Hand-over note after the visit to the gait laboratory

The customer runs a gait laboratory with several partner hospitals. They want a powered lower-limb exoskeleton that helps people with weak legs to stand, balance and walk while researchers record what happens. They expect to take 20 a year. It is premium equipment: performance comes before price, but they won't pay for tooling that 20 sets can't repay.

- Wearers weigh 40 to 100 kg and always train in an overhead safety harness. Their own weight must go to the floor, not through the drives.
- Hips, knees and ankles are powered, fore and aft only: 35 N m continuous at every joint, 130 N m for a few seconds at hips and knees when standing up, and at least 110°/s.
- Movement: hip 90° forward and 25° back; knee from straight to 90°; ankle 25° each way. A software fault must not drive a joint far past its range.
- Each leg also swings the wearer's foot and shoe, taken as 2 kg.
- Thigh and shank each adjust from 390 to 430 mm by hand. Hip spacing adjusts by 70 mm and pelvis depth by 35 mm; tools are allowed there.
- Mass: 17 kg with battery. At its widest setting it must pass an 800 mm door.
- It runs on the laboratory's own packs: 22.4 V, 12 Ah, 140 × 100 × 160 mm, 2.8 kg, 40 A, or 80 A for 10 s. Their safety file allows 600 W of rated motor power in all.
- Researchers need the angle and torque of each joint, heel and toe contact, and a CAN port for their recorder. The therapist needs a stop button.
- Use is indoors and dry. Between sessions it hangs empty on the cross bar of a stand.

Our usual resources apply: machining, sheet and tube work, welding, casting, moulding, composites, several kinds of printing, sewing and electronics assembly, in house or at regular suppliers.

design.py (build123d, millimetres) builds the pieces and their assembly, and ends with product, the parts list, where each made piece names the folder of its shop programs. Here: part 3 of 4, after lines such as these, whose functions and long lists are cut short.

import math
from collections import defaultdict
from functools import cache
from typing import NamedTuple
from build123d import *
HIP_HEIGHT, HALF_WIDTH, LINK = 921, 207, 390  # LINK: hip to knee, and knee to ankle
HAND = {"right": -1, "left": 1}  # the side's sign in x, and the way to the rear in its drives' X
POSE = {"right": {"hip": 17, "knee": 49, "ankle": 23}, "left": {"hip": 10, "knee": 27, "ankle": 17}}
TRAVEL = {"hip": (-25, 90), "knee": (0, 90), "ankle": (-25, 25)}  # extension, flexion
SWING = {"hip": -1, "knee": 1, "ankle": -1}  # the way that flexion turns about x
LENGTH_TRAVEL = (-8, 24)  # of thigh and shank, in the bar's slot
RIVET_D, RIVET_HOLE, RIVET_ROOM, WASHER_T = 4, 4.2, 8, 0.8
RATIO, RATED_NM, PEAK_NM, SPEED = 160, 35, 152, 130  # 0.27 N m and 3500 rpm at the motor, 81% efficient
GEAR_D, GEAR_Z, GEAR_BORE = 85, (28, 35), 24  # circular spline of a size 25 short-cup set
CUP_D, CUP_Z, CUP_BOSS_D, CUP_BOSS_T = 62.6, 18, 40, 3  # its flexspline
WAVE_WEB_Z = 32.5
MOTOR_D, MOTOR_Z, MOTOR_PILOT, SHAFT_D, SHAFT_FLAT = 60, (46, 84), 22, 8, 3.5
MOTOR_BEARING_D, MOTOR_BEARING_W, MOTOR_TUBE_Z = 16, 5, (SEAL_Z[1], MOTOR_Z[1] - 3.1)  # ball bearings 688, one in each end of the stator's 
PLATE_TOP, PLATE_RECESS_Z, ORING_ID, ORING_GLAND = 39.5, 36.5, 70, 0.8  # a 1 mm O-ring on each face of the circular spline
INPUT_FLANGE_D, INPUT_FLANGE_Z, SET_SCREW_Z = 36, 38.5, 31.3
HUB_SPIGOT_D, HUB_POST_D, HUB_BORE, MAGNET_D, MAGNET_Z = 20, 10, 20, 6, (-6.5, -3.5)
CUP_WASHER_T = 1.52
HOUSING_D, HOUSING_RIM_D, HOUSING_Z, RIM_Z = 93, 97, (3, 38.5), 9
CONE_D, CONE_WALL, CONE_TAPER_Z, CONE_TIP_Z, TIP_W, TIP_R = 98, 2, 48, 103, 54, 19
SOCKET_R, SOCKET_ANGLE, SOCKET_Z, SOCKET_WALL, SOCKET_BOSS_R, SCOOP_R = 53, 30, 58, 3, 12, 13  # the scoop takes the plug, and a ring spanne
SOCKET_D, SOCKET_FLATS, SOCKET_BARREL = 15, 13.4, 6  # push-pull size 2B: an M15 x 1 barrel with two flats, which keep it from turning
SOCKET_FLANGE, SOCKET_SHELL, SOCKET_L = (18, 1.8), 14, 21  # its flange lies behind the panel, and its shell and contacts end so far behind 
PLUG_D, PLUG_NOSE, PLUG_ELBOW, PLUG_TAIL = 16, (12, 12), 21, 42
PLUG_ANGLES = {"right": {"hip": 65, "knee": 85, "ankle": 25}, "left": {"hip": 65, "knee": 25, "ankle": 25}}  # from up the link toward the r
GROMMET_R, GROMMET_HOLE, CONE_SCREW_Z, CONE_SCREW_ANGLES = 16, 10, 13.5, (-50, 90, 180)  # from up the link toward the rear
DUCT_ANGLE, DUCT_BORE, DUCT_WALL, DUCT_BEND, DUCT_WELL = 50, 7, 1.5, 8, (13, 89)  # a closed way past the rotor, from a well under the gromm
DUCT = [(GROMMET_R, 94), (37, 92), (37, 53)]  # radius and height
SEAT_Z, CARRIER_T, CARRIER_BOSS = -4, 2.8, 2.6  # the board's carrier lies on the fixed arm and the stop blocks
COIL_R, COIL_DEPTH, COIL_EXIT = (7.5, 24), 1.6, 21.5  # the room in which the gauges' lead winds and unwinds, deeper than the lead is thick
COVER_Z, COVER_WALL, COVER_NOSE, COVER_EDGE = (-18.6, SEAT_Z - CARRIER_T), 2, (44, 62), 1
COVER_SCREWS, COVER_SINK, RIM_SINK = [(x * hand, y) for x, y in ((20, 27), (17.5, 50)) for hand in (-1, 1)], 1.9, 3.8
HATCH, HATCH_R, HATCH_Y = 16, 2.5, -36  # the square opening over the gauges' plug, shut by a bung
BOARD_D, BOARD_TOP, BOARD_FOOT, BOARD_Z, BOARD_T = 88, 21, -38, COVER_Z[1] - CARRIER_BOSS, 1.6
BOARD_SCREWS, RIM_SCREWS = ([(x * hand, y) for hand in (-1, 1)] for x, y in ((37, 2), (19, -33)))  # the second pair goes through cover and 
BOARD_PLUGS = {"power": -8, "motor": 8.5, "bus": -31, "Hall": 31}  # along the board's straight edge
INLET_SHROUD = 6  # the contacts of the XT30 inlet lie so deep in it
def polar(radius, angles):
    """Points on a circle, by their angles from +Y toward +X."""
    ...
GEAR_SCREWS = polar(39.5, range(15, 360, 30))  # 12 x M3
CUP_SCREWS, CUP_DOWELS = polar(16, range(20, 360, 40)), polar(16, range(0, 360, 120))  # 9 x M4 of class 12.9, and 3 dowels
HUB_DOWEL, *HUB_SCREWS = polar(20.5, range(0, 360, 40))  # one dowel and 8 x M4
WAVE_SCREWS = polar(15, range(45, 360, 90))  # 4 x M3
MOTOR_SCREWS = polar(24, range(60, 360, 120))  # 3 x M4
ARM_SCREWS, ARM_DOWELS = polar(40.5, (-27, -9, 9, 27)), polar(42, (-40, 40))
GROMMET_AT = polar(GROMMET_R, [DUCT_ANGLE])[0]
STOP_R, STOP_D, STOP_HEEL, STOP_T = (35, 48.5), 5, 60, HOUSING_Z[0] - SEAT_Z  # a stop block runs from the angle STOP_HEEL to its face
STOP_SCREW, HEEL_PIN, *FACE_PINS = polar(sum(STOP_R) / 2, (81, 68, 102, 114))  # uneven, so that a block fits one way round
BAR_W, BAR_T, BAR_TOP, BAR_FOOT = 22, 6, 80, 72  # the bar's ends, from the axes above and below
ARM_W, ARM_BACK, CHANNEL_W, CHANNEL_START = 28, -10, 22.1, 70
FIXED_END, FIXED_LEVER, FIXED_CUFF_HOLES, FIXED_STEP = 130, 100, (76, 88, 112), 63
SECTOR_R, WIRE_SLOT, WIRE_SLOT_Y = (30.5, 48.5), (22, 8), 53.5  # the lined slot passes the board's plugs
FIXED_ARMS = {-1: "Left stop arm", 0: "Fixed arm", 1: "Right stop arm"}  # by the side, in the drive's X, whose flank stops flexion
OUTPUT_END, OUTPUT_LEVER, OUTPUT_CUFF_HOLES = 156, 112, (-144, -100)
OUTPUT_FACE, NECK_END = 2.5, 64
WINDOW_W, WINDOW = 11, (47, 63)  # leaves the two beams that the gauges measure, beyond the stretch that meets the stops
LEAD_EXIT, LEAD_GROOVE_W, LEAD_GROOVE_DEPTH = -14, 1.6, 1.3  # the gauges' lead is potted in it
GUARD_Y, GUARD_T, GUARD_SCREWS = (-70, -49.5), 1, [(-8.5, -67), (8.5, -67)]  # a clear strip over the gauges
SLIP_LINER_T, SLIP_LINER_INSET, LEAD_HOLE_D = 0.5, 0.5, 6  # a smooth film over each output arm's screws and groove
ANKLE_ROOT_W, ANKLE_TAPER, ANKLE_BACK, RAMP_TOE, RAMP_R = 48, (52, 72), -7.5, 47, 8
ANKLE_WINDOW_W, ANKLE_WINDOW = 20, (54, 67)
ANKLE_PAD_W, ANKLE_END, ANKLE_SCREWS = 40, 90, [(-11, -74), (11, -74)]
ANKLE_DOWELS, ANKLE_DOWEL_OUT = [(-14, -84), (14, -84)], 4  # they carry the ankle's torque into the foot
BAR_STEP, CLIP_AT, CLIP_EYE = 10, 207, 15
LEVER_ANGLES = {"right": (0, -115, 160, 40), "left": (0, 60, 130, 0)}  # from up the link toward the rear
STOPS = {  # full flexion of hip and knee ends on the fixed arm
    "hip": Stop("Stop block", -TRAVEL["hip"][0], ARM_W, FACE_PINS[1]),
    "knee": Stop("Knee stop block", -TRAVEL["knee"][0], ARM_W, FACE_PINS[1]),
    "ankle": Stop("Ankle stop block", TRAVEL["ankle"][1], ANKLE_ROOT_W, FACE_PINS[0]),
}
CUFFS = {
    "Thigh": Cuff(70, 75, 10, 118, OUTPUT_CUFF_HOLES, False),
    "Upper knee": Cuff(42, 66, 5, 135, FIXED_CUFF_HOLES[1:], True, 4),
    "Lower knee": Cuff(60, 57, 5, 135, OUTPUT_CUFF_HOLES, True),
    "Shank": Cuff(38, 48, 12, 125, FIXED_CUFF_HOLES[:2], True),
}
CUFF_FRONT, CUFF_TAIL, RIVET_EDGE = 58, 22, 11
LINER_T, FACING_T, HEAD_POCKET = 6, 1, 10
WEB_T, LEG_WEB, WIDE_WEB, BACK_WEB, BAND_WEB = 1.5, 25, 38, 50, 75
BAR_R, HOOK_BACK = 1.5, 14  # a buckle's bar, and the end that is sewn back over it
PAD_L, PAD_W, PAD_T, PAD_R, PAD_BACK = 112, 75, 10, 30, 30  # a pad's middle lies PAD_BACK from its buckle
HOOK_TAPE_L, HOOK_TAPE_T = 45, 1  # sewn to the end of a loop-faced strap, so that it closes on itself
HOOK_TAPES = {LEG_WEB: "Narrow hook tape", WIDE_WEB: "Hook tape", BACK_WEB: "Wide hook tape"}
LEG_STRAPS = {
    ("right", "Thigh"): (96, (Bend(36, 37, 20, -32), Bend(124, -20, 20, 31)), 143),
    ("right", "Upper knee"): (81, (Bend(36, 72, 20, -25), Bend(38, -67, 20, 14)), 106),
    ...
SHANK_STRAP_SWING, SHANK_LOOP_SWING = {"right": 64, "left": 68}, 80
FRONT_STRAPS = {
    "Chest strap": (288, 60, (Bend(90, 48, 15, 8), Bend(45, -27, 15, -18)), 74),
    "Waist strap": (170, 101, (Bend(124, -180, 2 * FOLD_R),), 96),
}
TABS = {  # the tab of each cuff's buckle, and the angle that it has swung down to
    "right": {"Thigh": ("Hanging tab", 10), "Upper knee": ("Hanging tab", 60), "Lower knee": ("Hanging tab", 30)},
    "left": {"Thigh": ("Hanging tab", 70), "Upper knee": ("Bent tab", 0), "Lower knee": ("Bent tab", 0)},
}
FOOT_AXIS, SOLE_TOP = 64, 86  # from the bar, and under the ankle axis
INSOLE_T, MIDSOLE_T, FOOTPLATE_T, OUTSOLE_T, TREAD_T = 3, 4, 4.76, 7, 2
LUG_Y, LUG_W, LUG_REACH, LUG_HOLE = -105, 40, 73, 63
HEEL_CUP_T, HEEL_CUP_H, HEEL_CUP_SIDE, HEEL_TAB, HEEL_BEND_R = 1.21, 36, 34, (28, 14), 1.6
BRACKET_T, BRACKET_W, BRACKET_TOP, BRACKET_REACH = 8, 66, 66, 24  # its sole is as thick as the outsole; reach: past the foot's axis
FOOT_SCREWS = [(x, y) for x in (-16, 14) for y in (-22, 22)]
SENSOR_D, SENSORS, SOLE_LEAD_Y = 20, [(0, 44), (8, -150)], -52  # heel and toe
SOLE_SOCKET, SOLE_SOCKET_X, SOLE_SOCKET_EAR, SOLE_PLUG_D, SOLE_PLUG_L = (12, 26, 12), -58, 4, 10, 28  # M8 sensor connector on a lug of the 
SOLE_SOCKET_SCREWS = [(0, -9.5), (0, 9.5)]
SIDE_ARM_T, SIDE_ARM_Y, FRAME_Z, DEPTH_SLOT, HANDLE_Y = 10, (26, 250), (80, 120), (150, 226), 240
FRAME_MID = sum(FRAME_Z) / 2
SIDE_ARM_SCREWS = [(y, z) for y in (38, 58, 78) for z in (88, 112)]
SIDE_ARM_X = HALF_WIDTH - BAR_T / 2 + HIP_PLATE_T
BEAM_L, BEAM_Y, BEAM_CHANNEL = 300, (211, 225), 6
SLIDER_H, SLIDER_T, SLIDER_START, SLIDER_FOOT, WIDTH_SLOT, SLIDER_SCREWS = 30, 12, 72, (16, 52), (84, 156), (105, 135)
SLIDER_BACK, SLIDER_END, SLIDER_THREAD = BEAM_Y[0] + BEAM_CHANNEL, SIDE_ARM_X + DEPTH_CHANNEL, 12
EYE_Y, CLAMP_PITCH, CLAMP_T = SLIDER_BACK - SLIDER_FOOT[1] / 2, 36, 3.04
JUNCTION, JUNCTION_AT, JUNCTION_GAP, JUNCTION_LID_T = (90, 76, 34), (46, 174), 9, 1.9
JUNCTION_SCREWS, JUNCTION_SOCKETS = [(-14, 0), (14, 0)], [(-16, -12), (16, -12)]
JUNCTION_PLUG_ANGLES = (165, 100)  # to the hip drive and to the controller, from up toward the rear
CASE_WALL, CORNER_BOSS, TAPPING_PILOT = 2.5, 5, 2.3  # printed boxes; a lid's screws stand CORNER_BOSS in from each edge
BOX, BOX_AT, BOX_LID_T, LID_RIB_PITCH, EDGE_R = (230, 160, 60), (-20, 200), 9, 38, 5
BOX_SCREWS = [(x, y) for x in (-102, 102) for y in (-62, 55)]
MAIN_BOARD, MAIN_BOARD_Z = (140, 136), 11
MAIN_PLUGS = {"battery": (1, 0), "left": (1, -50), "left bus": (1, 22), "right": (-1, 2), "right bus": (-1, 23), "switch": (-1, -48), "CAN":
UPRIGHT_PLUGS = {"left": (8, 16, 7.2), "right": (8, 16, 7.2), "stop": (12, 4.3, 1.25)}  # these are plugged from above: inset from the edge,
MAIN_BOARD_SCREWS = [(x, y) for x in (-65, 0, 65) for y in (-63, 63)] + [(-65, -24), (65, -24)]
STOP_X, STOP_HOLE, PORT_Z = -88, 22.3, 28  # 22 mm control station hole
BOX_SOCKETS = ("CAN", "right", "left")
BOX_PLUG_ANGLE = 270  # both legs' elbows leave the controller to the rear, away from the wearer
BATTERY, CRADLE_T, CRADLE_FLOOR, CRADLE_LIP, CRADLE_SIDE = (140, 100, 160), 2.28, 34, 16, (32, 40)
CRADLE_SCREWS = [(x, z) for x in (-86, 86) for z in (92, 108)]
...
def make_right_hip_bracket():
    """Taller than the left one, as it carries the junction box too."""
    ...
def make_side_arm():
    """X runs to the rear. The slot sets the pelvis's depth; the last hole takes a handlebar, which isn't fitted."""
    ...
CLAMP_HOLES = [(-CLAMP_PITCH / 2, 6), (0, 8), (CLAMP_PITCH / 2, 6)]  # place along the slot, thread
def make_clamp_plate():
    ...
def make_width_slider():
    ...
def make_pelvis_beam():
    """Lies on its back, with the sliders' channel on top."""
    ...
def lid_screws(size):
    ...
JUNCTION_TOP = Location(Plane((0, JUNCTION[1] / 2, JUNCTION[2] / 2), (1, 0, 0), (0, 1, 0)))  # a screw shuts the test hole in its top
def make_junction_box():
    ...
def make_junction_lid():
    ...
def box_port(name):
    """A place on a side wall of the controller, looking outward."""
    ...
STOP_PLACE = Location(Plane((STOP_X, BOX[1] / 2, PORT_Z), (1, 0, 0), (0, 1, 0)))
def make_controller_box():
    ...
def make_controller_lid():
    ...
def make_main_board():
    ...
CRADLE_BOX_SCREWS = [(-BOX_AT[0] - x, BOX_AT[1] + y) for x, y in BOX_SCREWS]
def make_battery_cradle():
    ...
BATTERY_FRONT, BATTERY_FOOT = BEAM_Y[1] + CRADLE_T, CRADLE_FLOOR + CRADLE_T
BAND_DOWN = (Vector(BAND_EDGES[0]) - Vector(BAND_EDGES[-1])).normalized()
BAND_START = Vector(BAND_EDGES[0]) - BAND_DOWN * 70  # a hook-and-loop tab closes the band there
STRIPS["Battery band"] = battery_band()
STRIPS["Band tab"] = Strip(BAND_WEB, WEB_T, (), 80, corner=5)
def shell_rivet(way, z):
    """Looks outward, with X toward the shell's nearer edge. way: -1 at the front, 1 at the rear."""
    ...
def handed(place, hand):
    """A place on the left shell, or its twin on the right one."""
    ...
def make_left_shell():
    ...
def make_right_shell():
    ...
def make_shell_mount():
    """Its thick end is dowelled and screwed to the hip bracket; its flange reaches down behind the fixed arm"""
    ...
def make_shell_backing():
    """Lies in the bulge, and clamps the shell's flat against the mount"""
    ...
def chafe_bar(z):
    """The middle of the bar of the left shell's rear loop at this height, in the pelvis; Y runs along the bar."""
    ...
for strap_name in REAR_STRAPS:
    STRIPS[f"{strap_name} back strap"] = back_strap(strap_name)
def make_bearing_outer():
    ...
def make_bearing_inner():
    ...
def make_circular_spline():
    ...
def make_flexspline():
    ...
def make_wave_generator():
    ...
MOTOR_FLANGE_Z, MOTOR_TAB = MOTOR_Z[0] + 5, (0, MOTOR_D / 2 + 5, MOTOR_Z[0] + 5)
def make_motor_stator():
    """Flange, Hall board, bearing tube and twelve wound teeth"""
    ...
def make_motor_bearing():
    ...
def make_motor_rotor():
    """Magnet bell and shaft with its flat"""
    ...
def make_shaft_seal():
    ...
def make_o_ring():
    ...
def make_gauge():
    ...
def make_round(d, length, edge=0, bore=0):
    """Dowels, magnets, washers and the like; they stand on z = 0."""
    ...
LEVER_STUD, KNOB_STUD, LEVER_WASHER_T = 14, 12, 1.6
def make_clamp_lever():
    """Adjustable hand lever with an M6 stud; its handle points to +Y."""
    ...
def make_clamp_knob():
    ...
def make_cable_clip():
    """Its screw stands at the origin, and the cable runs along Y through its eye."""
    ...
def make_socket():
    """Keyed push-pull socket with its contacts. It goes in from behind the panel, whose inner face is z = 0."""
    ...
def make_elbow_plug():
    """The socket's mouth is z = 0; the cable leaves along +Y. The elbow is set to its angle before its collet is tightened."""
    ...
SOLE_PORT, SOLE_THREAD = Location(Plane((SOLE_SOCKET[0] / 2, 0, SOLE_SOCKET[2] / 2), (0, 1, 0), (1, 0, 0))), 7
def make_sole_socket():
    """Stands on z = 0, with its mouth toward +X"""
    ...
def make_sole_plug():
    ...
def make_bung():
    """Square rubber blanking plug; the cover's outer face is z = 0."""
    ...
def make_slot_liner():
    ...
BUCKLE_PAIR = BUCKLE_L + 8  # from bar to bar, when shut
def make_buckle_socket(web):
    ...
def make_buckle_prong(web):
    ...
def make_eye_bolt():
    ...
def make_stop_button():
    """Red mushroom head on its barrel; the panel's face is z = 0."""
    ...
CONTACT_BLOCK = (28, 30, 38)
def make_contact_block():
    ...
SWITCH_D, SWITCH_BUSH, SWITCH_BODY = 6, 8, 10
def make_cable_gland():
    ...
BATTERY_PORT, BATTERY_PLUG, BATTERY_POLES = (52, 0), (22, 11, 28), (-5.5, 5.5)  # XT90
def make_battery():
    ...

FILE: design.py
def make_battery_plug():
    with BuildPart() as part:
        Box(*BATTERY_PLUG, align=UP)
        chamfer(part.edges().filter_by(Axis.Z).group_by(Axis.X)[-1], 2)
        with Locations([(x, 0) for x in BATTERY_POLES]):
            Hole(BATTERY_LEAD_D / 2)
    return part.part


# ================================================================ putting it together
class Build:
    """Every copy with its place and body, and the joins, cables and joints between them."""

    def __init__(self):
        self.places, self.bodies = defaultdict(list), defaultdict(list, pelvis=[])
        self.joins, self.cables, self.joints, self.couples, self.drives, self.stops = [], [], [], [], [], []

    def copy(self, piece, place, body):
        self.places[piece].append(place)
        name = f"{piece}-{len(self.places[piece])}"
        self.bodies[body].append(name)
        return name

    def join(self, how, *pairs):
        self.joins += [[a, b, how] for a, b in pairs]

    def cable(self, d, *points):
        self.cables.append({"d": d, "finish": "black rubber", "through": list(points)})

    def copies(self, piece, shape):
        return [shape.moved(place) for place in self.places[piece]]


def heading(place, way=(0, 0, 1)):
    """A direction of that frame, in the product's."""
    return [round(v, 6) for v in (place * Pos(*way)).position - place.position]


def spot(body, frame, point, way):
    """A point of a cable's way, and its direction there."""
    return [body, [round(v, 2) for v in (frame * Pos(*point)).position], heading(frame, Vector(way).normalized())]

class Bench:
    """The steps of one sub-assembly, in their order. Places and ways are given in its frame."""

    def __init__(self, build, name, frame, body):
        self.build, self.name, self.frame, self.body, self.steps = build, name, frame, body, []

    def step(self, names, way, travel=60, frame=None):
        if not self.steps:
            self.steps.append({"put": names})
        elif isinstance(way, str):
            self.steps.append({"put": names, "in_place": way})
        else:
            self.steps.append({"put": names, "from": heading(frame or self.frame, way), "travel": travel})

    def copy(self, piece, place=Location(), body=None):
        return self.build.copy(piece, self.frame * place, body or self.body)

    def put(self, piece, place=Location(), way=None, travel=60, body=None):
        """One copy; it comes along its own Z unless a way is given."""
        name = self.copy(piece, place, body)
        self.step([name], way or (0, 0, 1), travel, self.frame if way else self.frame * place)
        return name

    def put_all(self, piece, places, travel=30, body=None, way=(0, 0, 1)):
        """Copies that all come along their own Z."""
        names = [self.copy(piece, place, body) for place in places]
        self.step(names, way, travel, self.frame * places[0])
        return names

    def aside(self, name, place=Location(), body=None):
        return Bench(self.build, f"{self.name} {name}", self.frame * place, body or self.body)

    def take(self, bench, way, travel=80):
        """Fits a sub-assembly, which comes from that way of its own frame."""
        self.steps.append({"group": bench.name, "steps": bench.steps})
        self.steps.append({"put": [f"@{bench.name}"], "from": heading(bench.frame, way), "travel": travel})


OUT, IN, FLIP = (0, 0, 1), (0, 0, -1), Rot(180, 0, 0)
GRIPS = {"Cuff rivet": CUFFS["Thigh"].thickness + WEB_T + WASHER_T, "Knee cuff rivet": CUFFS["Upper knee"].thickness + WEB_T + WASHER_T,
         "Heel rivet": FOOTPLATE_T + HEEL_CUP_T, "Lug rivet": FOOTPLATE_T + WEB_T + WASHER_T,
         "Loop rivet": SHELL_WALL + CHAFE_T + SHELL_SPARE, "Shell rivet": SHELL_WALL + WEB_T + WASHER_T + SHELL_SPARE}


def drive_frames(side):
    """For each joint, the frames of its fixed and its output side."""
    hand, frames = HAND[side], {}
    sideways = Plane((0, 0, 0), (0, hand, 0), (hand, 0, 0)).location
    link = Pos(hand * HALF_WIDTH, 0, HIP_HEIGHT)
    for joint, angle in POSE[side].items():
        swung = link * Rot(SWING[joint] * angle, 0, 0)
        frames[joint] = (link * sideways, swung * sideways)
        link = swung * Pos(0, 0, -LINK)
    return frames


def fit_socket(bench, face, panel, *way_out):
    """A socket behind this outer face of its panel, and its nut on the face. way_out: the socket's moves to come off, in that frame. Returns it and its mouth."""
    socket = bench.copy("Socket", face * Pos(0, 0, -panel))
    bench.steps.append({"put": [socket], "path": [heading(bench.frame * face, move) for move in ((0, 0, -2 * SOCKET_BARREL), *way_out)]})
    bench.put("Socket nut", face, travel=10)
    return socket, face * Pos(0, 0, SOCKET_BARREL - panel)


def fit_plug(bench, socket, mouth, angle, body):
    """Returns where its cable leaves it."""
    place = mouth * Rot(0, 0, angle)
    bench.build.join("press", (bench.put("Elbow plug", place, travel=20), socket))  # it latches, and lets go when its sleeve is pulled
    return spot(body, bench.frame * place, (0, PLUG_TAIL, PLUG_ELBOW), (0, 1, 0))


def arriving(point):
    return [point[0], point[1], [-v for v in point[2]]]


def fit_motor(drive, rotor_body):
    bench, join = drive.aside("motor"), drive.build.join
    plate = bench.put("Motor plate")
    stator, rotor = bench.copy("Motor stator"), bench.copy("Motor rotor", body=rotor_body)
    bearings = [bench.copy("Motor bearing", Pos(0, 0, z)) for z in (MOTOR_TUBE_Z[0], MOTOR_TUBE_Z[1] - MOTOR_BEARING_W)]
    bench.step([stator, rotor, *bearings], OUT)
    join("press", *((bearing, stator) for bearing in bearings))
    bench.put_all("Sunk screw M4x14", on(PLATE_RECESS_Z, MOTOR_SCREWS, down=True))  # their locking compound also keeps the grease in
    join("press", (bench.put("Shaft seal", way=IN), plate))
    bench.put("Input hub", way=IN, body=rotor_body)
    bench.put("Set screw M4x8", radial(SHAFT_FLAT + 8, SET_SCREW_Z, 0), travel=12, body=rotor_body)
    wave = bench.put("Wave generator", way=IN, body=rotor_body)
    bench.put_all("Cap screw M3x6", on(WAVE_WEB_Z, WAVE_SCREWS, down=True), body=rotor_body)
    bench.put("O-ring", Pos(0, 0, GEAR_Z[1] + ORING_GLAND / 2), IN)
    drive.take(bench, OUT)
    drive.put_all("Cap screw M3x18", on(PLATE_TOP, GEAR_SCREWS))  # drawn up crosswise while the motor turns slowly, so that the gear centres itself
    return stator, rotor, wave


def wire_drive(build, side, joint, fixed, upper):
    """The wires from socket and motor to the board, which lies face down. The outgoing lead starts at the socket; the ankle's, at the board."""
    hand, comb, back = HAND[side], BOARD_Z - BOARD_T - 2.6, SOCKET_Z - SOCKET_WALL - SOCKET_L
    (sx, sy), (dx, dy) = polar(SOCKET_R, [hand * SOCKET_ANGLE])[0], polar(1, [hand * DUCT_ANGLE])[0]
    lay = lambda d, *way: build.cable(d, *(spot(upper, fixed, *point) for point in way))
    from_motor = lambda x: [((0.8 * x, MOTOR_TAB[1], MOTOR_TAB[2] - 1), (0, 1, -0.5)), ((x, 48, 38), (0, 0.3, -1))]
    from_socket = lambda x: [((sx + x - 3.4, sy + 2, back), IN), (((sx + x) / 2, WIRE_SLOT_Y, 20), (-hand, 0.2, -0.6))]

    def to_board(x, plug, pole=0):
        """Side by side through the slot in the fixed arm; the thin leads then go round the cover's pillars."""
        far, contact = -math.copysign(1, BOARD_PLUGS[plug]), BOARD_TOP - INLET_SHROUD * (plug == "power")
        detour = [((far * 21, 36, comb), (far, -0.4, 0))] * (plug in ("bus", "Hall"))
        return [((x, WIRE_SLOT_Y, 6), IN), ((x, WIRE_SLOT_Y, SEAT_Z - 1), IN), ((x, 45.5, comb), (0, -1, 0)), *detour, ((pole - BOARD_PLUGS[plug], contact, comb), (0, -1, 0))]

    def down_the_duct(aside, lift=0):
        (r0, z0), (r1, z1), (_, z2) = DUCT
        way = [((r0, CONE_TIP_Z - 3), (0, -1)), ((r0 + 7, z0 - 0.7), (1, -0.1)), ((r1 - DUCT_BEND, z1 + 0.8), (1, -0.1)), ((r1, z1 - DUCT_BEND), (0, -1)), ((r1, z2), (0, -1))]
        way = [((r - lift * up, z + lift * out), (out, up)) for (r, z), (out, up) in way]
        way = [((r * dx + aside * dy, r * dy - aside * dx, z), (out * dx, out * dy, up)) for (r, z), (out, up) in way]
        return [*way, ((hand * 31 + aside, 32, 45), (hand * 0.3, 1, -0.7))]

    for x, pole in ((-5.8, -3.5), (-3.5, 0), (-1.2, 3.5)):
        lay(WIRE_D, *from_motor(x), *to_board(x, "motor", pole))
    for x, pole in ((1.1, -2.5), (3.4, 2.5)):
        lay(WIRE_D, *from_socket(x), *to_board(x, "power", pole))
    lay(SIGNAL_LEAD_D, *from_motor(-8.3), *to_board(-8.3, "Hall"))
    lay(SIGNAL_LEAD_D, *from_socket(5.9), *to_board(5.9, "bus"))
    if joint == "ankle":
        lay(SIGNAL_LEAD_D, *down_the_duct(0), ((sx + hand * 8, sy - 4, back), (0, 0.5, -1)), ((sx / 2 + 4, WIRE_SLOT_Y + 2, 17), (-hand, 0.2, -0.5)), *to_board(8.5, "bus", 2.5))
    else:
        for d, aside, lift in ((CORE_D, -1.4, 0.8), (SIGNAL_LEAD_D, 0, -1.5), (CORE_D, 1.4, 0.8)):
            lay(d, *down_the_duct(aside, lift), ((sx + 2 * aside, sy - 4.5, back + 3), (-hand * 0.5, 1, -0.6)))


def gauge_window(joint):
    """The window's width and ends, and the middle of its beams' thickness."""
    width, ends, back = (ANKLE_WINDOW_W, ANKLE_WINDOW, ANKLE_BACK) if joint == "ankle" else (WINDOW_W, WINDOW, -BAR_T / 2)
    return width, ends, (OUTPUT_FACE + back) / 2


def wire_gauges(build, side, joint, upper, lower):
    """From the gauges along the arm's groove, up through the slip liner, once round the hub like a clock spring, and round the board's foot. Flexion winds the coil."""
    (fixed, output), way = drive_frames(side)[joint], HAND[side] * SWING[joint]
    groove, coil, under = (LEAD_GROOVE_DEPTH - BAR_T) / 2, SEAT_Z - COIL_DEPTH / 2, BOARD_Z + CARRIER_BOSS / 2
    width, ends, middle = gauge_window(joint)
    on_arm = (((width / 2 - 0.8, 1 - sum(ends) / 2, middle), (-1, 0.5, -0.2)), ((0, 1 - ends[0], groove), (0, 1, 0)), ((0, LEAD_EXIT - 4, groove), (0, 1, 0)), ((-way, LEAD_EXIT, SEAT_Z), (-way, 1, -0.6)))
    points = [spot(lower, output, *point) for point in on_arm]
    for k in range(1, 13):
        angle, radius = 180 - way * (360 + POSE[side][joint]) * (1 - k / 12), 11 + (COIL_EXIT - 11) * k / 12
        points.append(spot(upper, fixed, (*polar(radius, [angle])[0], coil - (k == 12)), (*polar(way, [angle + 90])[0], -0.5 * (k == 12))))
    turn = (((way * 8, -COIL_EXIT - 8, under), (0, -1, 0)), ((way * 3, BOARD_FOOT - 2, under), (-way * 0.4, -1, 0)), ((0, BOARD_FOOT - 6, under - 3), IN), ((0, BOARD_FOOT + 1, under - 4.2), (0, 1, 0.3)))
    build.cable(GAUGE_LEAD_D, *points, *(spot(upper, fixed, *point) for point in turn))


def build_drive(build, side, joint, upper, lower):
    """One drive between the bodies above and below it. Returns its bench, its output arm and where the cable arrives at its plug."""
    hand, (fixed, output), name = HAND[side], drive_frames(side)[joint], f"{side} {joint}"
    bench, turn, join = Bench(build, f"{name} drive", fixed, upper), fixed.inverse() * output, build.join
    housing = bench.put("Housing")
    join("press", *((pin, housing) for pin in bench.put_all("Arm dowel", on(HOUSING_Z[0] + 6.5, ARM_DOWELS, down=True))))
    stop = STOPS[joint]
    for sign, end in zip((-1, 1), TRAVEL[joint]):  # the knee's extension ends at 0, which has no sign of its own
        if abs(end) == stop.limit:
            way = hand * SWING[joint] * sign
            screw, *pins = [(way * x, y) for x, y in (STOP_SCREW, HEEL_PIN, stop.pin)]
            join("press", *((pin, housing) for pin in bench.put_all("Stop pin", on(HOUSING_Z[0] + 8.5, pins, down=True))))
            bench.put(stop.piece, Pos(0, 0, SEAT_Z + STOP_T / 2) * Rot(0, 90 - 90 * way, 0), IN, 20)
            bench.put_all("Sunk screw M4x14", on(SEAT_Z, [screw], down=True))
    outer, inner = bench.copy("Bearing outer"), bench.copy("Bearing inner", body=lower)
    bench.step([outer, inner], OUT)
    bench.put("Clamp sleeve")
    hub = bench.put("Output hub", turn, body=lower)
    # The bearing's thin rings are only light push fits; sleeve and clamp ring hold them
    join("press", (outer, housing), (inner, hub), (bench.put("Hub dowel", turn * on(OUTPUT_FACE + 6.5, [HUB_DOWEL], down=True)[0], body=lower), hub))
    bench.put("Clamp ring", turn, IN, body=lower)
    arm = bench.put("Ankle arm" if joint == "ankle" else "Output arm", turn, IN, body=lower)
    bench.put_all("Sunk screw M4x14", [turn * p for p in on(-BAR_T / 2, HUB_SCREWS, down=True)], body=lower)
    if joint == "ankle":
        dowels = bench.put_all("Ankle dowel", [turn * p for p in on(OUTPUT_FACE + ANKLE_DOWEL_OUT, ANKLE_DOWELS, down=True)], body=lower, way=IN)
        join("press", *((dowel, arm) for dowel in dowels))
    width, ends, middle = gauge_window(joint)
    for way in (-1, 1):
        place = Plane((way * width / 2, -sum(ends) / 2, middle), (0, 0, 1), (-way, 0, 0)).location
        join("glue", (bench.put("Strain gauge", turn * place, IN, body=lower), arm))
    join("glue", (bench.put("Slip liner", turn * Pos(0, 0, -BAR_T / 2 - SLIP_LINER_T), IN, body=lower), arm))  # it is self-adhesive
    if joint != "ankle":
        bench.put("Gauge guard", turn * Pos(0, 0, OUTPUT_FACE), body=lower)
        bench.put_all("Button screw M3x6", [turn * p for p in on(OUTPUT_FACE + GUARD_T, GUARD_SCREWS)], body=lower)
    join("glue", (bench.put("Magnet", Pos(0, 0, MAGNET_Z[0]), IN, body=lower), hub))
    join("press", *((dowel, hub) for dowel in bench.put_all("Flexspline dowel", [turn * p for p in on(CUP_Z + CUP_BOSS_T - 0.1, CUP_DOWELS, down=True)], body=lower, way=IN)))
    cup = bench.put("Flexspline", turn, body=lower)
    bench.put("Flexspline washer", turn * Pos(0, 0, CUP_Z + CUP_BOSS_T), body=lower)
    bench.put_all("Cap screw M4x12", [turn * p for p in on(CUP_Z + CUP_BOSS_T + CUP_WASHER_T, CUP_SCREWS)], body=lower)
    bench.put("O-ring", Pos(0, 0, GEAR_Z[0] - ORING_GLAND / 2))
    bench.put("Circular spline")
    stator, rotor, wave = fit_motor(bench, f"{name} rotor")

    cone = bench.aside("cone")
    shell = cone.put(f"{side.title()} cone")
    port = Pos(*polar(SOCKET_R, [hand * SOCKET_ANGLE])[0], SOCKET_Z)
    socket, mouth = fit_socket(cone, port, SOCKET_WALL, (0, 0, -4), (-port.position.X, -port.position.Y, 0), (0, 0, -SOCKET_Z))
    join("snap", (cone.put("Small grommet" if joint == "ankle" else "Grommet", Pos(hand * GROMMET_AT[0], GROMMET_AT[1], CONE_TIP_Z)), shell))
    bench.take(cone, OUT, 110)
    for angle in CONE_SCREW_ANGLES:
        bench.put("Button screw M3x8", radial(CONE_D / 2, CONE_SCREW_Z, 90 - hand * angle), travel=12)

    # The plugs of motor and socket now hang out of the ridge. Arm and carrier are threaded over them, and all are plugged into the open board.
    fixed_arm = bench.put(FIXED_ARMS[hand * SWING[joint] * (joint != "ankle")], way=IN)
    join("press", (bench.put("Slot liner", Pos(0, WIRE_SLOT_Y), IN), fixed_arm))
    bench.put_all("Button screw M5x16", on(SEAT_Z, ARM_SCREWS, down=True))
    bench.put("Board carrier", way=IN)
    bench.put("Joint board", Pos(0, 0, BOARD_Z) * Rot(0, 180, 0), IN)
    bench.put_all("Tapping screw 2.2x6", on(BOARD_Z - BOARD_T, BOARD_SCREWS, down=True))
    wire_drive(build, side, joint, fixed, upper)
    wire_gauges(build, side, joint, upper, lower)
    cover = bench.put("Board cover", way=IN)
    join("snap", (bench.put("Bung", *on(COVER_Z[0], [(0, HATCH_Y)], down=True), travel=10), cover))
    bench.put_all("Button screw M3x18", on(COVER_Z[0] + COVER_SINK, COVER_SCREWS, down=True))
    bench.put_all("Tapping screw 2.2x9.5", on(COVER_Z[0] + RIM_SINK, RIM_SCREWS, down=True))
    inlet = fit_plug(bench, socket, mouth, -hand * PLUG_ANGLES[side][joint], upper)

    hinge = {"type": "hinge", "on": upper, "at": list(fixed.position), "axis": [SWING[joint], 0, 0]}
    build.joints.append({"name": name, "moves": lower, "range": [end - POSE[side][joint] for end in TRAVEL[joint]], **hinge})
    build.joints.append({"name": f"{name} rotor", "moves": f"{name} rotor", **hinge})
    build.couples.append({"follows": f"{name} rotor", "drive": name, "ratio": -RATIO, "between": [wave, cup], "unit": True})
    build.drives.append({"joint": name, "by": [stator, rotor], "rated": RATED_NM, "peak": PEAK_NM, "speed": SPEED, "brake": False})
    return bench, arm, arriving(inlet)


def fit_rivet(bench, rivet, face):
    """A washer and a rivet through the strap that lies on this face."""
    bench.put("Washer M4", face * Pos(0, 0, WEB_T), travel=10)
    bench.put(rivet, face * Pos(0, 0, WEB_T + WASHER_T), travel=12)


def fit_pad(bench, strap, seat):
    """The pad lies under the strap, whose underside is seat."""
    bench.build.join("glue", (bench.put("Strap pad", seat * FLIP, travel=5), strap))  # by hook-and-loop tape, so that it can be moved


def fit_tape(bench, strap, strip, place, face=Pos(0, 0, WEB_T)):
    """The hook tape at the end of the strap that lies at place."""
    place = place * run_end(strip, -1, HOOK_TAPE_L) * face
    bench.build.join("sew", (bench.put(HOOK_TAPES[strip.width], place, heading(place, (0, 1, 0))), strap))


def fit_strap(bench, name, face, rivet, buckle=None, padded=False):
    """A strap that lies on face with its rivet at the origin. Returns the place of its buckle, and the buckle."""
    strip, place = STRIPS[name], face * Pos(-RIVET_EDGE, 0, 0)
    # Limp webbing is laid in place by hand, and only then threaded through its buckle
    to_bar = max((k for k, bend in enumerate(strip.bends) if bend == hook(bend.run)), default=0)
    strap, bar = bench.put(name, place, "threaded"), place * run_end(strip, to_bar) * Pos(0, 0, WEB_T + BAR_R)
    if buckle:
        buckle = bench.copy(buckle, bar)
        bench.steps.append({"put": [buckle], "along": strap})
        bench.build.join("tie" if "prong" in buckle else "sew", (strap, buckle))  # the strap is wound round a prong's ladder bar, which grips wherever it is pulled tight
    if name in ("Foot strap", "Shank strap"):
        fit_tape(bench, strap, strip, place)
    fit_rivet(bench, rivet, face)
    if padded:
        fit_pad(bench, strap, place * run_end(strip, to_bar, PAD_BACK))
    return bar, buckle


def fit_cuff(leg, side, name, link, body):
    hand, band, rivet = HAND[side], STRIPS[band_name(name, side)], "Knee cuff rivet" if name == "Upper knee" else "Cuff rivet"
    frame = link * Plane((-hand * CUFF_FRONT, sum(CUFFS[name].screws) / 2, ARM_BACK), (hand, 0, 0), IN).location
    bench = Bench(leg.build, f"{side} {name.lower()} cuff", frame, body)
    layer = bench.put(band_name(name, side))
    front, rear = Pos(RIVET_EDGE, 0, 0) * Rot(0, 180, 0), run_end(band, -1, RIVET_EDGE) * Pos(0, -scallop_depth(name, side) / 2) * FLIP
    if name == "Shank":
        fit_strap(bench, "Shank strap", front * Rot(0, 0, hand * SHANK_STRAP_SWING[side]), rivet)
        bench.put("Narrow loop", rear * Rot(0, 0, -hand * SHANK_LOOP_SWING), travel=10)
        bench.put(rivet, rear * Pos(0, 0, CHAFE_T), travel=12)
    else:
        tab, droop = TABS[side][name]
        fit_strap(bench, tab, front * Rot(0, 0, hand * droop), rivet, "Buckle socket")
        fit_strap(bench, f"{side.title()} {name.lower()} strap", rear * Rot(0, 0, -hand * LEG_STRAPS[side, name][0]), rivet, "Buckle prong", padded=True)
    leg.take(bench, OUT, 12)
    lining = Bench(leg.build, "", frame, body)
    lining.steps = leg.steps
    lining.put_all("Button screw M4x8", on(band.thickness, [hole[:2] for hole in band.holes[:2]]), 12)
    # The facing is bonded to the liner. The liner is flexed into the band and held by hook-and-loop tape, so it peels off the screws
    for piece, z in (("liner", band.thickness), ("facing", band.thickness + LINER_T)):
        under, layer = layer, lining.put(f"{name} {piece}", Pos(0, 0, z), (0, 1, 0) if piece == "facing" else "threaded", 80)
        leg.build.join("glue", (layer, under))


def fit_foot(leg, side, ankle, body):
    """The left foot has the flat pieces turned over."""
    hand, join = HAND[side], leg.build.join
    frame = ankle * Plane((0, -PLATE_TOP_DROP, -FOOT_AXIS), (0, 0, hand), (0, 1, 0)).location  # on top of the footplate, as the product's axes
    bench = Bench(leg.build, f"{side} foot", frame, body)
    layer = lambda z, t: Pos(0, 0, z) if hand < 0 else Pos(0, 0, z + t) * Rot(0, 180, 0)
    inward = lambda points: [(-hand * x, y) for x, y in points]
    plate = bench.put("Footplate", layer(-FOOTPLATE_T, FOOTPLATE_T))
    bench.put("Heel cup")
    bench.put_all("Heel rivet", on(HEEL_CUP_T, HEEL_RIVETS), 12)
    under = -FOOTPLATE_T - OUTSOLE_T
    bench.put("Ankle bracket", Pos(0, 0, under) * Rot(0, 0, 90 - 90 * hand), IN)
    bench.put_all("Button screw M5x10", on(0, inward(FOOT_SCREWS)))
    outsole = bench.put("Outsole", layer(under, OUTSOLE_T), IN)
    join("glue", (outsole, plate), (bench.put("Tread", layer(under - TREAD_T, TREAD_T), IN), outsole))
    midsole = bench.put("Midsole", layer(0, MIDSOLE_T), OUT)
    join("glue", (midsole, plate), *((sensor, plate) for sensor in bench.put_all("Sole sensor", on(0, inward(SENSORS)))))
    join("glue", (bench.put("Insole", layer(MIDSOLE_T, INSOLE_T), OUT), midsole))  # with a peelable tape, over the sensors and screws
    port = Pos(-hand * SOLE_SOCKET_X, SOLE_LEAD_Y) * Rot(0, 0, 90 - 90 * hand)
    bench.put("Sole socket", port)
    bench.put_all("Button screw M3x8", [port * p for p in on(SOLE_SOCKET_EAR, SOLE_SOCKET_SCREWS)])
    for name, way, ring_name in (("Foot strap", -hand, None), ("Instep strap", hand, "Strap ring")):
        fit_strap(bench, name, Plane((way * LUG_HOLE, LUG_Y, -FOOTPLATE_T), (way, 0, 0), IN).location, "Lug rivet", ring_name)
    off_the_dowels, down = ([travel * v for v in heading(ankle, way)] for way, travel in ((OUT, ANKLE_DOWEL_OUT + 0.2), ((0, -1, 0), 70)))
    leg.steps += [{"group": bench.name, "steps": bench.steps}, {"put": [f"@{bench.name}"], "path": [off_the_dowels, down]}]
    screws = Bench(leg.build, "", ankle, body)
    screws.steps = leg.steps
    screws.put_all("Button screw M6x18", on(OUTPUT_FACE + BRACKET_T, ANKLE_SCREWS))
    leg.put("Sole plug", frame * port * SOLE_PORT, travel=15, body=body)
    at = lambda x, y, way: spot(body, frame, (-hand * x, y, MIDSOLE_T / 2), (-hand * way[0], way[1], 0))
    for x, y in SENSORS:
        along = Vector(-x, SOLE_LEAD_Y - y).normalized()
        leg.build.cable(1, at(x + along.X * SENSOR_D / 2, y + along.Y * SENSOR_D / 2, tuple(along)), at(-along.X * 4, SOLE_LEAD_Y - along.Y * 4, tuple(along)),
                        at(-4, SOLE_LEAD_Y, (-1, 0)), at(SOLE_SOCKET_X + SOLE_SOCKET[0] / 2, SOLE_LEAD_Y, (-1, 0)))
    return spot(body, frame * port * SOLE_PORT, (0, 0, SOLE_PLUG_L), IN)


def fit_leg(main, side, feed):
    """A leg from the hip down; feed is the way of its cable to there."""
    build, hand, frames = main.build, HAND[side], drive_frames(side)
    uppers = {"hip": "pelvis", "knee": f"{side} thigh", "ankle": f"{side} shank"}
    lowers = {"hip": f"{side} hip arm", "knee": f"{side} knee arm", "ankle": f"{side} foot"}
    at = lambda body, frame, point, way: spot(body, frame, (hand * point[0], *point[1:]), (hand * way[0], *way[1:]))
    lead = lambda joint: at(uppers[joint], frames[joint][0], (*GROMMET_AT, CONE_TIP_Z - 3), OUT)
    levers = iter(LEVER_ANGLES[side])

    def lever(frame, y, body):
        washer = main.put("Washer M6", frame * Pos(0, y, BAR_T / 2), travel=10, body=body)
        return washer, main.put("Clamp lever", frame * Pos(0, y, BAR_T / 2 + LEVER_WASHER_T) * Rot(0, 0, -hand * next(levers)), travel=18, body=body)

    drive, arm, inlet = build_drive(build, side, "hip", "pelvis", lowers["hip"])
    main.take(drive, (0, -1, 0), 150)
    main.put("Clamp knob", frames["hip"][0] * Pos(0, FIXED_LEVER, BAR_T / 2), travel=15)
    build.cable(CABLE_D, *feed, inlet)
    for above, below, link, cuffs in (("hip", "knee", "thigh", ("Thigh", "Upper knee")), ("knee", "ankle", "shank", ("Lower knee", "Shank"))):
        frame, body = frames[above][1], uppers[below]
        bar = main.put("Extension bar", frame, body=body)
        washer, clamp = lever(frame, -OUTPUT_LEVER, lowers[above])
        # The joint is the slot's travel; the bar's lower holes add two steps of BAR_STEP, and other bars suit other wearers
        build.joints.append({"name": f"{side} {link} length", "type": "slide", "on": lowers[above], "moves": body, "at": list(frame.position),
                             "axis": heading(frame, (0, -1, 0)), "range": list(LENGTH_TRAVEL), "holds_by": [washer, bar]})
        build.stops += [{"joint": f"{side} {link} length", "at": end, "between": [clamp, bar]} for end in LENGTH_TRAVEL]
        main.put("Cable clip", frame * Pos(0, -CLIP_AT, BAR_T / 2), travel=10, body=body)
        main.put("Button screw M3x8", frame * Pos(0, -CLIP_AT, BAR_T / 2 + 3), travel=12, body=body)
        drive, arm, inlet = build_drive(build, side, below, body, lowers[below])
        main.take(drive, (0, -1, 0), 150)
        lever(frames[below][0], FIXED_LEVER, body)
        fit_cuff(main, side, cuffs[0], frame, lowers[above])
        fit_cuff(main, side, cuffs[1], frames[below][0], body)
        clip = [at(body, frame, (0, -CLIP_AT + y, CLIP_EYE), (0, -1, 0)) for y in (15, 3)]
        (sx, sy), (px, py) = polar(SOCKET_R, [SOCKET_ANGLE])[0], polar(PLUG_TAIL + 45, [PLUG_ANGLES[side][below] + 8])[0]
        build.cable(CABLE_D, lead(above), at(uppers[above], frames[above][0], (*GROMMET_AT, CONE_TIP_Z + 6), OUT), at(uppers[above], frames[above][0], (36, -10, 122), (0.6, -1, -0.2)),
                    at(lowers[above], frame, (62, -62, 45), (0.1, -0.3, -1)), at(lowers[above], frame, (42, -125, 13), (-0.6, -1, 0)), *clip,
                    at(body, frames[below][0], (42, sy + py + 30, 16), (1, -0.7, 0.2)), at(body, frames[below][0], (sx + px, sy + py, 52), (0, -0.3, 1)), inlet)
    sole = fit_foot(main, side, frames["ankle"][1], lowers["ankle"])
    fixed, output = frames["ankle"]
    build.cable(SOLE_LEAD_D, lead("ankle"), at(uppers["ankle"], fixed, (*GROMMET_AT, CONE_TIP_Z + 6), OUT), at(uppers["ankle"], fixed, (6, -6, 116), (-0.4, -1, -0.1)),
                at(uppers["ankle"], fixed, (-6, -32, 100), (-0.2, -0.5, -1)), at(lowers["ankle"], output, (-34, -68, 62), (-0.8, -0.8, -1)), sole)


def wire_controller(build, frame):
    """From the sockets and switches in the walls to the board. The wires of an upright plug arch over it and come straight down."""
    board, at = MAIN_BOARD_Z + BOARD_T, lambda point, way: spot("pelvis", frame, point, way)
    for name, (side, height) in MAIN_PLUGS.items():
        inset, top, pitch = UPRIGHT_PLUGS.get(name, (0, 3, 2 * BATTERY_POLES[1] if name == "battery" else 1.25))
        x, z = side * (MAIN_BOARD[0] / 2 - inset), board + top
        if name == "stop":
            for pole in (-1.5, -0.5, 0.5, 1.5):
                start, end = STOP_X - 6 * pole, x + pitch * pole
                build.cable(THIN_WIRE_D, spot("pelvis", frame * STOP_PLACE, (-6 * pole, 0, -CASE_WALL - CONTACT_BLOCK[2]), IN),
                            at(((start + end) / 2, height - 8 - (end - start) / 2, PORT_Z), (1, 0, 0)), at((end, height - 8, PORT_Z), (0, 1, 0)), at((end, height, z), IN))
            continue
        d = BATTERY_LEAD_D if name == "battery" else CORE_D if name in HAND else THIN_WIRE_D
        depth = {"switch": CASE_WALL + SWITCH_BODY, "battery": 8}.get(name, CASE_WALL + SOCKET_L)
        for pole in (-1, 0, 1) if name == "CAN" else (-0.5, 0.5):  # the outside bus has no power pair, so it takes a ground wire of its own
            y, terminal = height + pole * pitch, spot("pelvis", frame * box_port(name.split()[0]), (2.5 * ("bus" in name), pole * (d + 0.1), -depth), IN)
            arch = [at((x + side * 9, y, z + 17), (-side, 0, 0)), at((x, y, z + 8), IN), at((x, y, z), IN)]
            build.cable(d, terminal, *arch if name in UPRIGHT_PLUGS else [at((x, y, z), (-side, 0, 0))])

def fit_controller(main):
    """The box with its board, switches and sockets. Returns where each leg's cable leaves it, and the battery's."""
    build = main.build
    bench = main.aside("controller", Plane((BOX_AT[0], BEAM_Y[1], HIP_HEIGHT + BOX_AT[1]), (1, 0, 0), (0, -1, 0)).location)
    box = bench.put("Controller box")
    build.join("press", *((insert, box) for insert in bench.put_all("Insert M4", on(0, BOX_SCREWS, down=True))))  # knurled and set hot
    bench.put("Main board", Pos(0, 0, MAIN_BOARD_Z), travel=70)
    bench.put_all("Tapping screw 2.9x9.5", on(MAIN_BOARD_Z + BOARD_T, MAIN_BOARD_SCREWS), 60)
    sockets = {name: fit_socket(bench, box_port(name), CASE_WALL) for name in BOX_SOCKETS}
    bench.put("Cable gland", box_port("battery"), travel=15)
    bench.put("Gland nut", box_port("battery") * Pos(0, 0, -CASE_WALL) * FLIP, travel=10)
    bench.put("Main switch", box_port("switch") * Pos(0, 0, -CASE_WALL), (1, 0, 0), 20)
    bench.put("Switch nut", box_port("switch"), travel=20)
    bench.put("Stop button", STOP_PLACE, travel=30)
    bench.put("Contact block", STOP_PLACE, (0, -1, 0), 20)
    bench.put("Controller lid", travel=20)
    bench.put_all("Tapping screw 2.9x13", on(BOX[2] - BOX_LID_T + 3, lid_screws(BOX)))
    outlets = {side: fit_plug(bench, *sockets[side], BOX_PLUG_ANGLE, "pelvis") for side in HAND}
    main.take(bench, (0, 1, 0), 170)
    wire_controller(build, bench.frame)
    return outlets, spot("pelvis", bench.frame * box_port("battery"), (0, 0, -8), OUT)


def fit_battery(main, gland):
    build, hip = main.build, Pos(0, 0, HIP_HEIGHT)
    seat = hip * Pos(0, BATTERY_FRONT + BATTERY[1] / 2, BATTERY_FOOT)
    battery = main.put("Battery", seat, travel=250)
    port = seat * Pos(*BATTERY_PORT, BATTERY[2] - 8)
    build.join("press", (main.put("Battery plug", port, travel=20), battery))
    start = hip * Plane((0, BAND_START.X, BAND_START.Y), (0, BAND_DOWN.X, BAND_DOWN.Y), (0, BAND_DOWN.Y, -BAND_DOWN.X)).location * Pos(0, 0, -EDGE_R - WEB_T)
    band = main.put("Battery band", start, "wound")
    build.join("tie", (band, "Controller box-1"), (band, battery))
    build.join("sew", (main.put("Band tab", start * Pos(-40, 0, 0) * FLIP, travel=10), band))  # sewn to one end, hook-and-loop on the other
    x, y, z = gland[1]
    for pole, contact in zip((BATTERY_LEAD_D / 2, -BATTERY_LEAD_D / 2), BATTERY_POLES):
        build.cable(BATTERY_LEAD_D, ["pelvis", [x, y + pole, z], [1, 0, 0]], ["pelvis", [x + 34, y + pole, z], [1, 0, 0]], ["pelvis", [x + 48 - pole, y + 50, z + 40], [-0.4, 1, 0.7]],
                    spot("pelvis", port, (24, 0, BATTERY_PLUG[2] + 26 + pole), (-1, 0.2, 0)), *(spot("pelvis", port, (contact, 0, height), IN) for height in (BATTERY_PLUG[2], 0)))


def fit_hip_side(main, side):
    """Slider, side arm, hip bracket and shell mount of one side."""
    # With its screws eased, the slider moves 21 either way and the side arm 17 forward or 23 back; both are listed as fixed
    hand, hip = HAND[side], drive_frames(side)["hip"][0]
    back = Plane((0, SLIDER_BACK, HIP_HEIGHT + FRAME_MID), (hand, 0, 0), (0, -1, 0)).location
    main.put("Width slider", back)
    main.put_all("Button screw M6x18", [back * p for p in on(SLIDER_T, [(x, 0) for x in SLIDER_SCREWS])])
    face = SIDE_ARM_X - HALF_WIDTH
    along = hip * Pos(0, FRAME_MID, face) * Rot(0, 0, 90 - 90 * hand)
    main.put("Side arm", along)
    clamp = along * Pos(EYE_Y, 0, SIDE_ARM_T)
    main.put("Clamp plate", clamp)
    main.put_all("Cap screw M6x20", [clamp * Pos(x, 0, CLAMP_T) for x, d in CLAMP_HOLES if d == 6])
    main.put("Eye bolt", clamp * Pos(0, 0, CLAMP_T), travel=30)
    bench = main.aside(f"{side} hip bracket", hip)
    bracket, mount_face = bench.put(f"{side.title()} hip bracket"), BULGE_FACE - HALF_WIDTH
    main.build.join("press", *((dowel, bracket) for dowel in bench.put_all("Mount dowel", on(7 - BAR_T / 2, MOUNT_DOWELS, down=True))))
    bench.put("Shell mount", Pos(0, 0, mount_face), IN, 20)
    bench.put_all("Cap screw M5x14", on(mount_face + MOUNT_SINK, MOUNT_SCREWS, down=True))
    main.take(bench, IN, 30)
    main.put_all("Button screw M6x18", [hip * p for p in on(face + SIDE_ARM_T, [(hand * x, y) for x, y in SIDE_ARM_SCREWS])])


def fit_junction(main, outlet):
    """The box over the right hip. Returns the way of the cable that leaves it for the hip drive."""
    hand, hip = HAND["right"], drive_frames("right")["hip"][0]
    box = hip * Pos(hand * JUNCTION_AT[0], JUNCTION_AT[1], SIDE_ARM_X - HALF_WIDTH + JUNCTION_GAP)
    main.put("Junction box", box)
    main.put_all("Cap screw M4x20", [box * p for p in on(CASE_WALL, JUNCTION_SCREWS)], 60)
    main.put("Tapping screw 2.9x9.5", box * JUNCTION_TOP, travel=15)
    lid = main.aside("junction lid", box * Pos(0, 0, JUNCTION[2]))
    lid.put("Junction lid")
    ports = on(JUNCTION_LID_T, [(hand * x, y) for x, y in JUNCTION_SOCKETS])
    sockets = [fit_socket(lid, port, JUNCTION_LID_T) for port in ports]
    feed, inlet = (fit_plug(lid, *socket, -hand * angle, "pelvis") for socket, angle in zip(sockets, JUNCTION_PLUG_ANGLES))
    main.take(lid, OUT, 30)
    main.put_all("Tapping screw 2.9x9.5", [lid.frame * p for p in on(JUNCTION_LID_T, lid_screws(JUNCTION))])
    for d, aside in ((CORE_D, -2.7), (SIGNAL_LEAD_D, 0), (CORE_D, 2.7)):
        first, second = (spot("pelvis", lid.frame * port, (0, aside, -JUNCTION_LID_T - SOCKET_L), IN) for port in ports)
        main.build.cable(d, first, spot("pelvis", lid.frame, (0, JUNCTION_SOCKETS[0][1] + aside, -29.5), (hand, 0, 0)), arriving(second))
    main.build.cable(CABLE_D, outlet, ["pelvis", [hand * 185, 258, HIP_HEIGHT + 142], [hand, 0, 0]], ["pelvis", [hand * 268, 175, HIP_HEIGHT + 138], [hand * 0.35, -1, 0]], arriving(inlet))
    return [feed, spot("pelvis", hip, (hand * 59, 105, 78), (hand, -0.15, 0.1)), spot("pelvis", hip, (hand * 77, 87, 81), (hand * 0.15, -1, 0.1))]


def fit_shell(main, side):
    """Returns the rear loops."""
    hand, join = HAND[side], main.build.join
    bench = main.aside(f"{side} shell", Pos(hand * SHELL_CENTRE[0], SHELL_CENTRE[1], HIP_HEIGHT))
    bench.put(f"{side.title()} shell")
    loops = {}
    faces = {name: (shell_rivet(1, z) * Pos(0, 0, REAR_SPARE), "Wide loop" if width == BACK_WEB else "Strap loop") for name, (z, width) in REAR_STRAPS.items()}
    if side == "right":
        faces |= {z: (shell_rivet(-1, z) * Pos(0, 0, FRONT_SPARE), "Strap loop") for z, *_ in FRONT_STRAPS.values()}
    for name, (face, piece) in faces.items():
        loops[name] = bench.put(piece, handed(face, hand), travel=10)
        bench.put("Loop rivet", handed(face, hand) * Pos(0, 0, CHAFE_T), travel=12)
    if side == "left":
        for name, (z, droop, *_) in FRONT_STRAPS.items():
            bar, socket = fit_strap(bench, "Trunk tab", shell_rivet(-1, z) * Rot(0, 0, droop), "Shell rivet", "Wide buckle socket")
            prong_place = bar * Pos(BUCKLE_PAIR, 0, 0) * Rot(0, 0, 180)
            prong = bench.put("Wide buckle prong", prong_place, heading(bar, (1, 0, 0)), 45)
            place = prong_place * Pos(-STRIPS[name].bends[0].run, 0, BAR_R)
            strap = bench.put(name, place, "threaded")
            if name == "Waist strap":
                fit_pad(bench, strap, place * run_end(STRIPS[name], 1, STRIPS[name].bends[1].run - PAD_L / 2) * Pos(0, 0, WEB_T) * FLIP)
            join("snap", (prong, socket))
            join("tie", (strap, prong))  # it is wound round the ladder bar, as the leg straps are
            fit_tape(bench, strap, STRIPS[name], place, FLIP)  # this end goes through the right shell's loop and back
    main.take(bench, (-hand, 0, 0), 40)
    inside = drive_frames(side)["hip"][0] * Pos(0, 0, BULGE_FACE - SHELL_WALL - BACKING_T - HALF_WIDTH)
    main.put("Shell backing", inside, (-hand, 0, 0), 40)
    main.put_all("Button screw M5x10", [inside * p for p in on(0, SHELL_SCREWS, down=True)], 100)
    return loops


def build_robot():
    build = Build()
    main = Bench(build, "pelvis", Location(), "pelvis")
    main.put("Pelvis beam", Plane((0, BEAM_Y[1], HIP_HEIGHT + FRAME_MID), (1, 0, 0), (0, -1, 0)).location)
    cradle = Plane((0, BEAM_Y[1], HIP_HEIGHT), (-1, 0, 0), (0, 1, 0)).location
    main.put("Battery cradle", cradle)
    main.put_all("Button screw M5x8", [cradle * p for p in on(CRADLE_T, CRADLE_SCREWS)])
    outlets, gland = fit_controller(main)
    main.put_all("Button screw M4x8", [cradle * p for p in on(CRADLE_T, CRADLE_BOX_SCREWS)])
    for side in HAND:
        fit_hip_side(main, side)
    round_the_arm = [["pelvis", [190, 270, HIP_HEIGHT + 138], [1, 0, -0.3]], ["pelvis", [282, 190, HIP_HEIGHT + 72], [0.2, -1, -0.3]]]
    feeds = {"right": fit_junction(main, outlets["right"]), "left": [outlets["left"], *round_the_arm]}
    loops = [fit_shell(main, side) for side in HAND]
    for name, (z, _) in REAR_STRAPS.items():
        strip, bar = STRIPS[f"{name} back strap"], chafe_bar(z)
        rearward = bar.y_dir.cross(Vector(1, 0, 0))
        middle = Plane((0, bar.origin.Y, HIP_HEIGHT + bar.origin.Z), (1, 0, 0), rearward).location * Pos(0, 0, -CHAFE_WIRE / 2 - WEB_T)
        place = middle * run_end(strip, 1, bar.origin.X).inverse()
        strap = main.put(f"{name} back strap", place, "threaded")
        for how, side in zip(("sew", "tie"), loops):
            build.join(how, (strap, side[name]))
        fit_tape(main, strap, strip, place)
        if name == "Upper":
            fit_pad(main, strap, middle)
    for side in HAND:
        fit_leg(main, side, feeds[side])
    fit_battery(main, gland)
    return build, main.steps


if __name__ == "__main__":
    robot, order = build_robot()
    assembly = Compound(children=[
        *robot.copies("Housing", make_housing()),  # Housing
        *robot.copies("Clamp sleeve", make_clamp_sleeve()),  # Clamp sleeve
        *robot.copies("Clamp ring", make_clamp_ring()),  # Clamp ring
        *robot.copies("Output hub", make_output_hub()),  # Output hub
        *robot.copies("Flexspline washer", make_flexspline_washer()),  # Flexspline washer
        *robot.copies("Motor plate", make_motor_plate()),  # Motor plate
        *robot.copies("Input hub", make_input_hub()),  # Input hub
        *robot.copies("Left cone", make_left_cone()),  # Left cone
        *robot.copies("Right cone", make_right_cone()),  # Right cone
        *robot.copies("Board carrier", make_board_carrier()),  # Board carrier
        *robot.copies("Board cover", make_board_cover()),  # Board cover
        *robot.copies("Joint board", make_joint_board()),  # Joint board
        *robot.copies("Fixed arm", make_fixed_arm()),  # Fixed arm
        *robot.copies("Left stop arm", make_fixed_arm(-1)),  # Left stop arm
        *robot.copies("Right stop arm", make_fixed_arm(1)),  # Right stop arm
        *robot.copies("Stop block", make_stop_block("hip")),  # Stop block
        *robot.copies("Knee stop block", make_stop_block("knee")),  # Knee stop block
        *robot.copies("Ankle stop block", make_stop_block("ankle")),  # Ankle stop block
        *robot.copies("Output arm", make_output_arm()),  # Output arm
        *robot.copies("Gauge guard", make_gauge_guard()),  # Gauge guard
        *robot.copies("Slip liner", make_slip_liner()),  # Slip liner
        *robot.copies("Ankle arm", make_ankle_arm()),  # Ankle arm
        *robot.copies("Extension bar", make_extension_bar()),  # Extension bar
        *robot.copies("Strap pad", make_strap_pad()),  # Strap pad
        *robot.copies("Footplate", make_footplate()),  # Footplate
        *robot.copies("Outsole", make_outsole()),  # Outsole
        *robot.copies("Tread", make_tread()),  # Tread
        *robot.copies("Midsole", make_midsole()),  # Midsole
        *robot.copies("Insole", make_insole()),  # Insole
        *robot.copies("Heel cup", make_heel_cup()),  # Heel cup
        *robot.copies("Ankle bracket", make_ankle_bracket()),  # Ankle bracket
        *robot.copies("Left hip bracket", make_left_hip_bracket()),  # Left hip bracket
        *robot.copies("Right hip bracket", make_right_hip_bracket()),  # Right hip bracket
        *robot.copies("Side arm", make_side_arm()),  # Side arm
        *robot.copies("Clamp plate", make_clamp_plate()),  # Clamp plate
        *robot.copies("Width slider", make_width_slider()),  # Width slider
        *robot.copies("Pelvis beam", make_pelvis_beam()),  # Pelvis beam
        *robot.copies("Junction box", make_junction_box()),  # Junction box
        *robot.copies("Junction lid", make_junction_lid()),  # Junction lid
        *robot.copies("Controller box", make_controller_box()),  # Controller box
        *robot.copies("Controller lid", make_controller_lid()),  # Controller lid
        *robot.copies("Main board", make_main_board()),  # Main board
        *robot.copies("Battery cradle", make_battery_cradle()),  # Battery cradle
        *robot.copies("Left shell", make_left_shell()),  # Left shell
        *robot.copies("Right shell", make_right_shell()),  # Right shell
        *robot.copies("Shell mount", make_shell_mount()),  # Shell mount
        *robot.copies("Shell backing", make_shell_backing()),  # Shell backing
        *robot.copies("Thigh band", make_strip("Thigh band")),  # Thigh band
        *robot.copies("Thigh liner", make_strip("Thigh liner")),  # Thigh liner
        *robot.copies("Thigh facing", make_strip("Thigh facing")),  # Thigh facing
        *robot.copies("Upper knee band", make_strip("Upper knee band")),  # Upper knee band
        *robot.copies("Upper knee liner", make_strip("Upper knee liner")),  # Upper knee liner
        *robot.copies("Upper knee facing", make_strip("Upper knee facing")),  # Upper knee facing
        *robot.copies("Right lower knee band", make_strip("Right lower knee band")),  # Right lower knee band
        *robot.copies("Left lower knee band", make_strip("Left lower knee band")),  # Left lower knee band
        *robot.copies("Lower knee liner", make_strip("Lower knee liner")),  # Lower knee liner
        *robot.copies("Lower knee facing", make_strip("Lower knee facing")),  # Lower knee facing
        *robot.copies("Shank band", make_strip("Shank band")),  # Shank band
        *robot.copies("Shank liner", make_strip("Shank liner")),  # Shank liner
        *robot.copies("Shank facing", make_strip("Shank facing")),  # Shank facing
        *robot.copies("Right thigh strap", make_strip("Right thigh strap")),  # Right thigh strap
        *robot.copies("Right upper knee strap", make_strip("Right upper knee strap")),  # Right upper knee strap
        *robot.copies("Right lower knee strap", make_strip("Right lower knee strap")),  # Right lower knee strap
        *robot.copies("Left thigh strap", make_strip("Left thigh strap")),  # Left thigh strap
        *robot.copies("Left upper knee strap", make_strip("Left upper knee strap")),  # Left upper knee strap
        *robot.copies("Left lower knee strap", make_strip("Left lower knee strap")),  # Left lower knee strap
        *robot.copies("Shank strap", make_strip("Shank strap")),  # Shank strap
        *robot.copies("Hanging tab", make_strip("Hanging tab")),  # Hanging tab
        *robot.copies("Bent tab", make_strip("Bent tab")),  # Bent tab
        *robot.copies("Trunk tab", make_strip("Trunk tab")),  # Trunk tab
        *robot.copies("Foot strap", make_strip("Foot strap")),  # Foot strap
        *robot.copies("Instep strap", make_strip("Instep strap")),  # Instep strap
        *robot.copies("Chest strap", make_strip("Chest strap")),  # Chest strap
        *robot.copies("Waist strap", make_strip("Waist strap")),  # Waist strap
        *robot.copies("Upper back strap", make_strip("Upper back strap")),  # Upper back strap
        *robot.copies("Lower back strap", make_strip("Lower back strap")),  # Lower back strap
        *robot.copies("Battery band", make_strip("Battery band")),  # Battery band
        *robot.copies("Band tab", make_strip("Band tab")),  # Band tab
        *robot.copies("Bearing outer", make_bearing_outer()),  # Bearing outer
        *robot.copies("Bearing inner", make_bearing_inner()),  # Bearing inner
        *robot.copies("Circular spline", make_circular_spline()),  # Circular spline
        *robot.copies("Flexspline", make_flexspline()),  # Flexspline
        *robot.copies("Wave generator", make_wave_generator()),  # Wave generator
        *robot.copies("Motor stator", make_motor_stator()),  # Motor stator
        *robot.copies("Motor bearing", make_motor_bearing()),  # Motor bearing
        *robot.copies("Motor rotor", make_motor_rotor()),  # Motor rotor
        *robot.copies("Shaft seal", make_shaft_seal()),  # Shaft seal
        *robot.copies("O-ring", make_o_ring()),  # O-ring
        *robot.copies("Clamp lever", make_clamp_lever()),  # Clamp lever
        *robot.copies("Clamp knob", make_clamp_knob()),  # Clamp knob
        *robot.copies("Cable clip", make_cable_clip()),  # Cable clip
        *robot.copies("Socket", make_socket()),  # Socket
        *robot.copies("Elbow plug", make_elbow_plug()),  # Elbow plug
        *robot.copies("Sole socket", make_sole_socket()),  # Sole socket
        *robot.copies("Sole plug", make_sole_plug()),  # Sole plug
        *robot.copies("Slot liner", make_slot_liner()),  # Slot liner
        *robot.copies("Bung", make_bung()),  # Bung
        *robot.copies("Eye bolt", make_eye_bolt()),  # Eye bolt
        *robot.copies("Stop button", make_stop_button()),  # Stop button
        *robot.copies("Contact block", make_contact_block()),  # Contact block
        *robot.copies("Cable gland", make_cable_gland()),  # Cable gland
        *robot.copies("Battery", make_battery()),  # Battery
        *robot.copies("Battery plug", make_battery_plug()),  # Battery plug
        *robot.copies("Buckle socket", make_buckle_socket(LEG_WEB)),  # Buckle socket
        *robot.copies("Buckle prong", make_buckle_prong(LEG_WEB)),  # Buckle prong
        *robot.copies("Wide buckle socket", make_buckle_socket(WIDE_WEB)),  # Wide buckle socket
        *robot.copies("Wide buckle prong", make_buckle_prong(WIDE_WEB)),  # Wide buckle prong
        *robot.copies("Strain gauge", make_gauge()),  # Strain gauge
        *robot.copies("Magnet", make_round(MAGNET_D, MAGNET_Z[1] - MAGNET_Z[0], 0.2)),  # Magnet
        *robot.copies("Stop pin", make_round(STOP_D, 14, 0.5)),  # Stop pin
        *robot.copies("Arm dowel", make_round(4, 12, 0.4)),  # Arm dowel
        *robot.copies("Hub dowel", make_round(5, 12, 0.5)),  # Hub dowel
        *robot.copies("Flexspline dowel", make_round(3, 8, 0.3)),  # Flexspline dowel
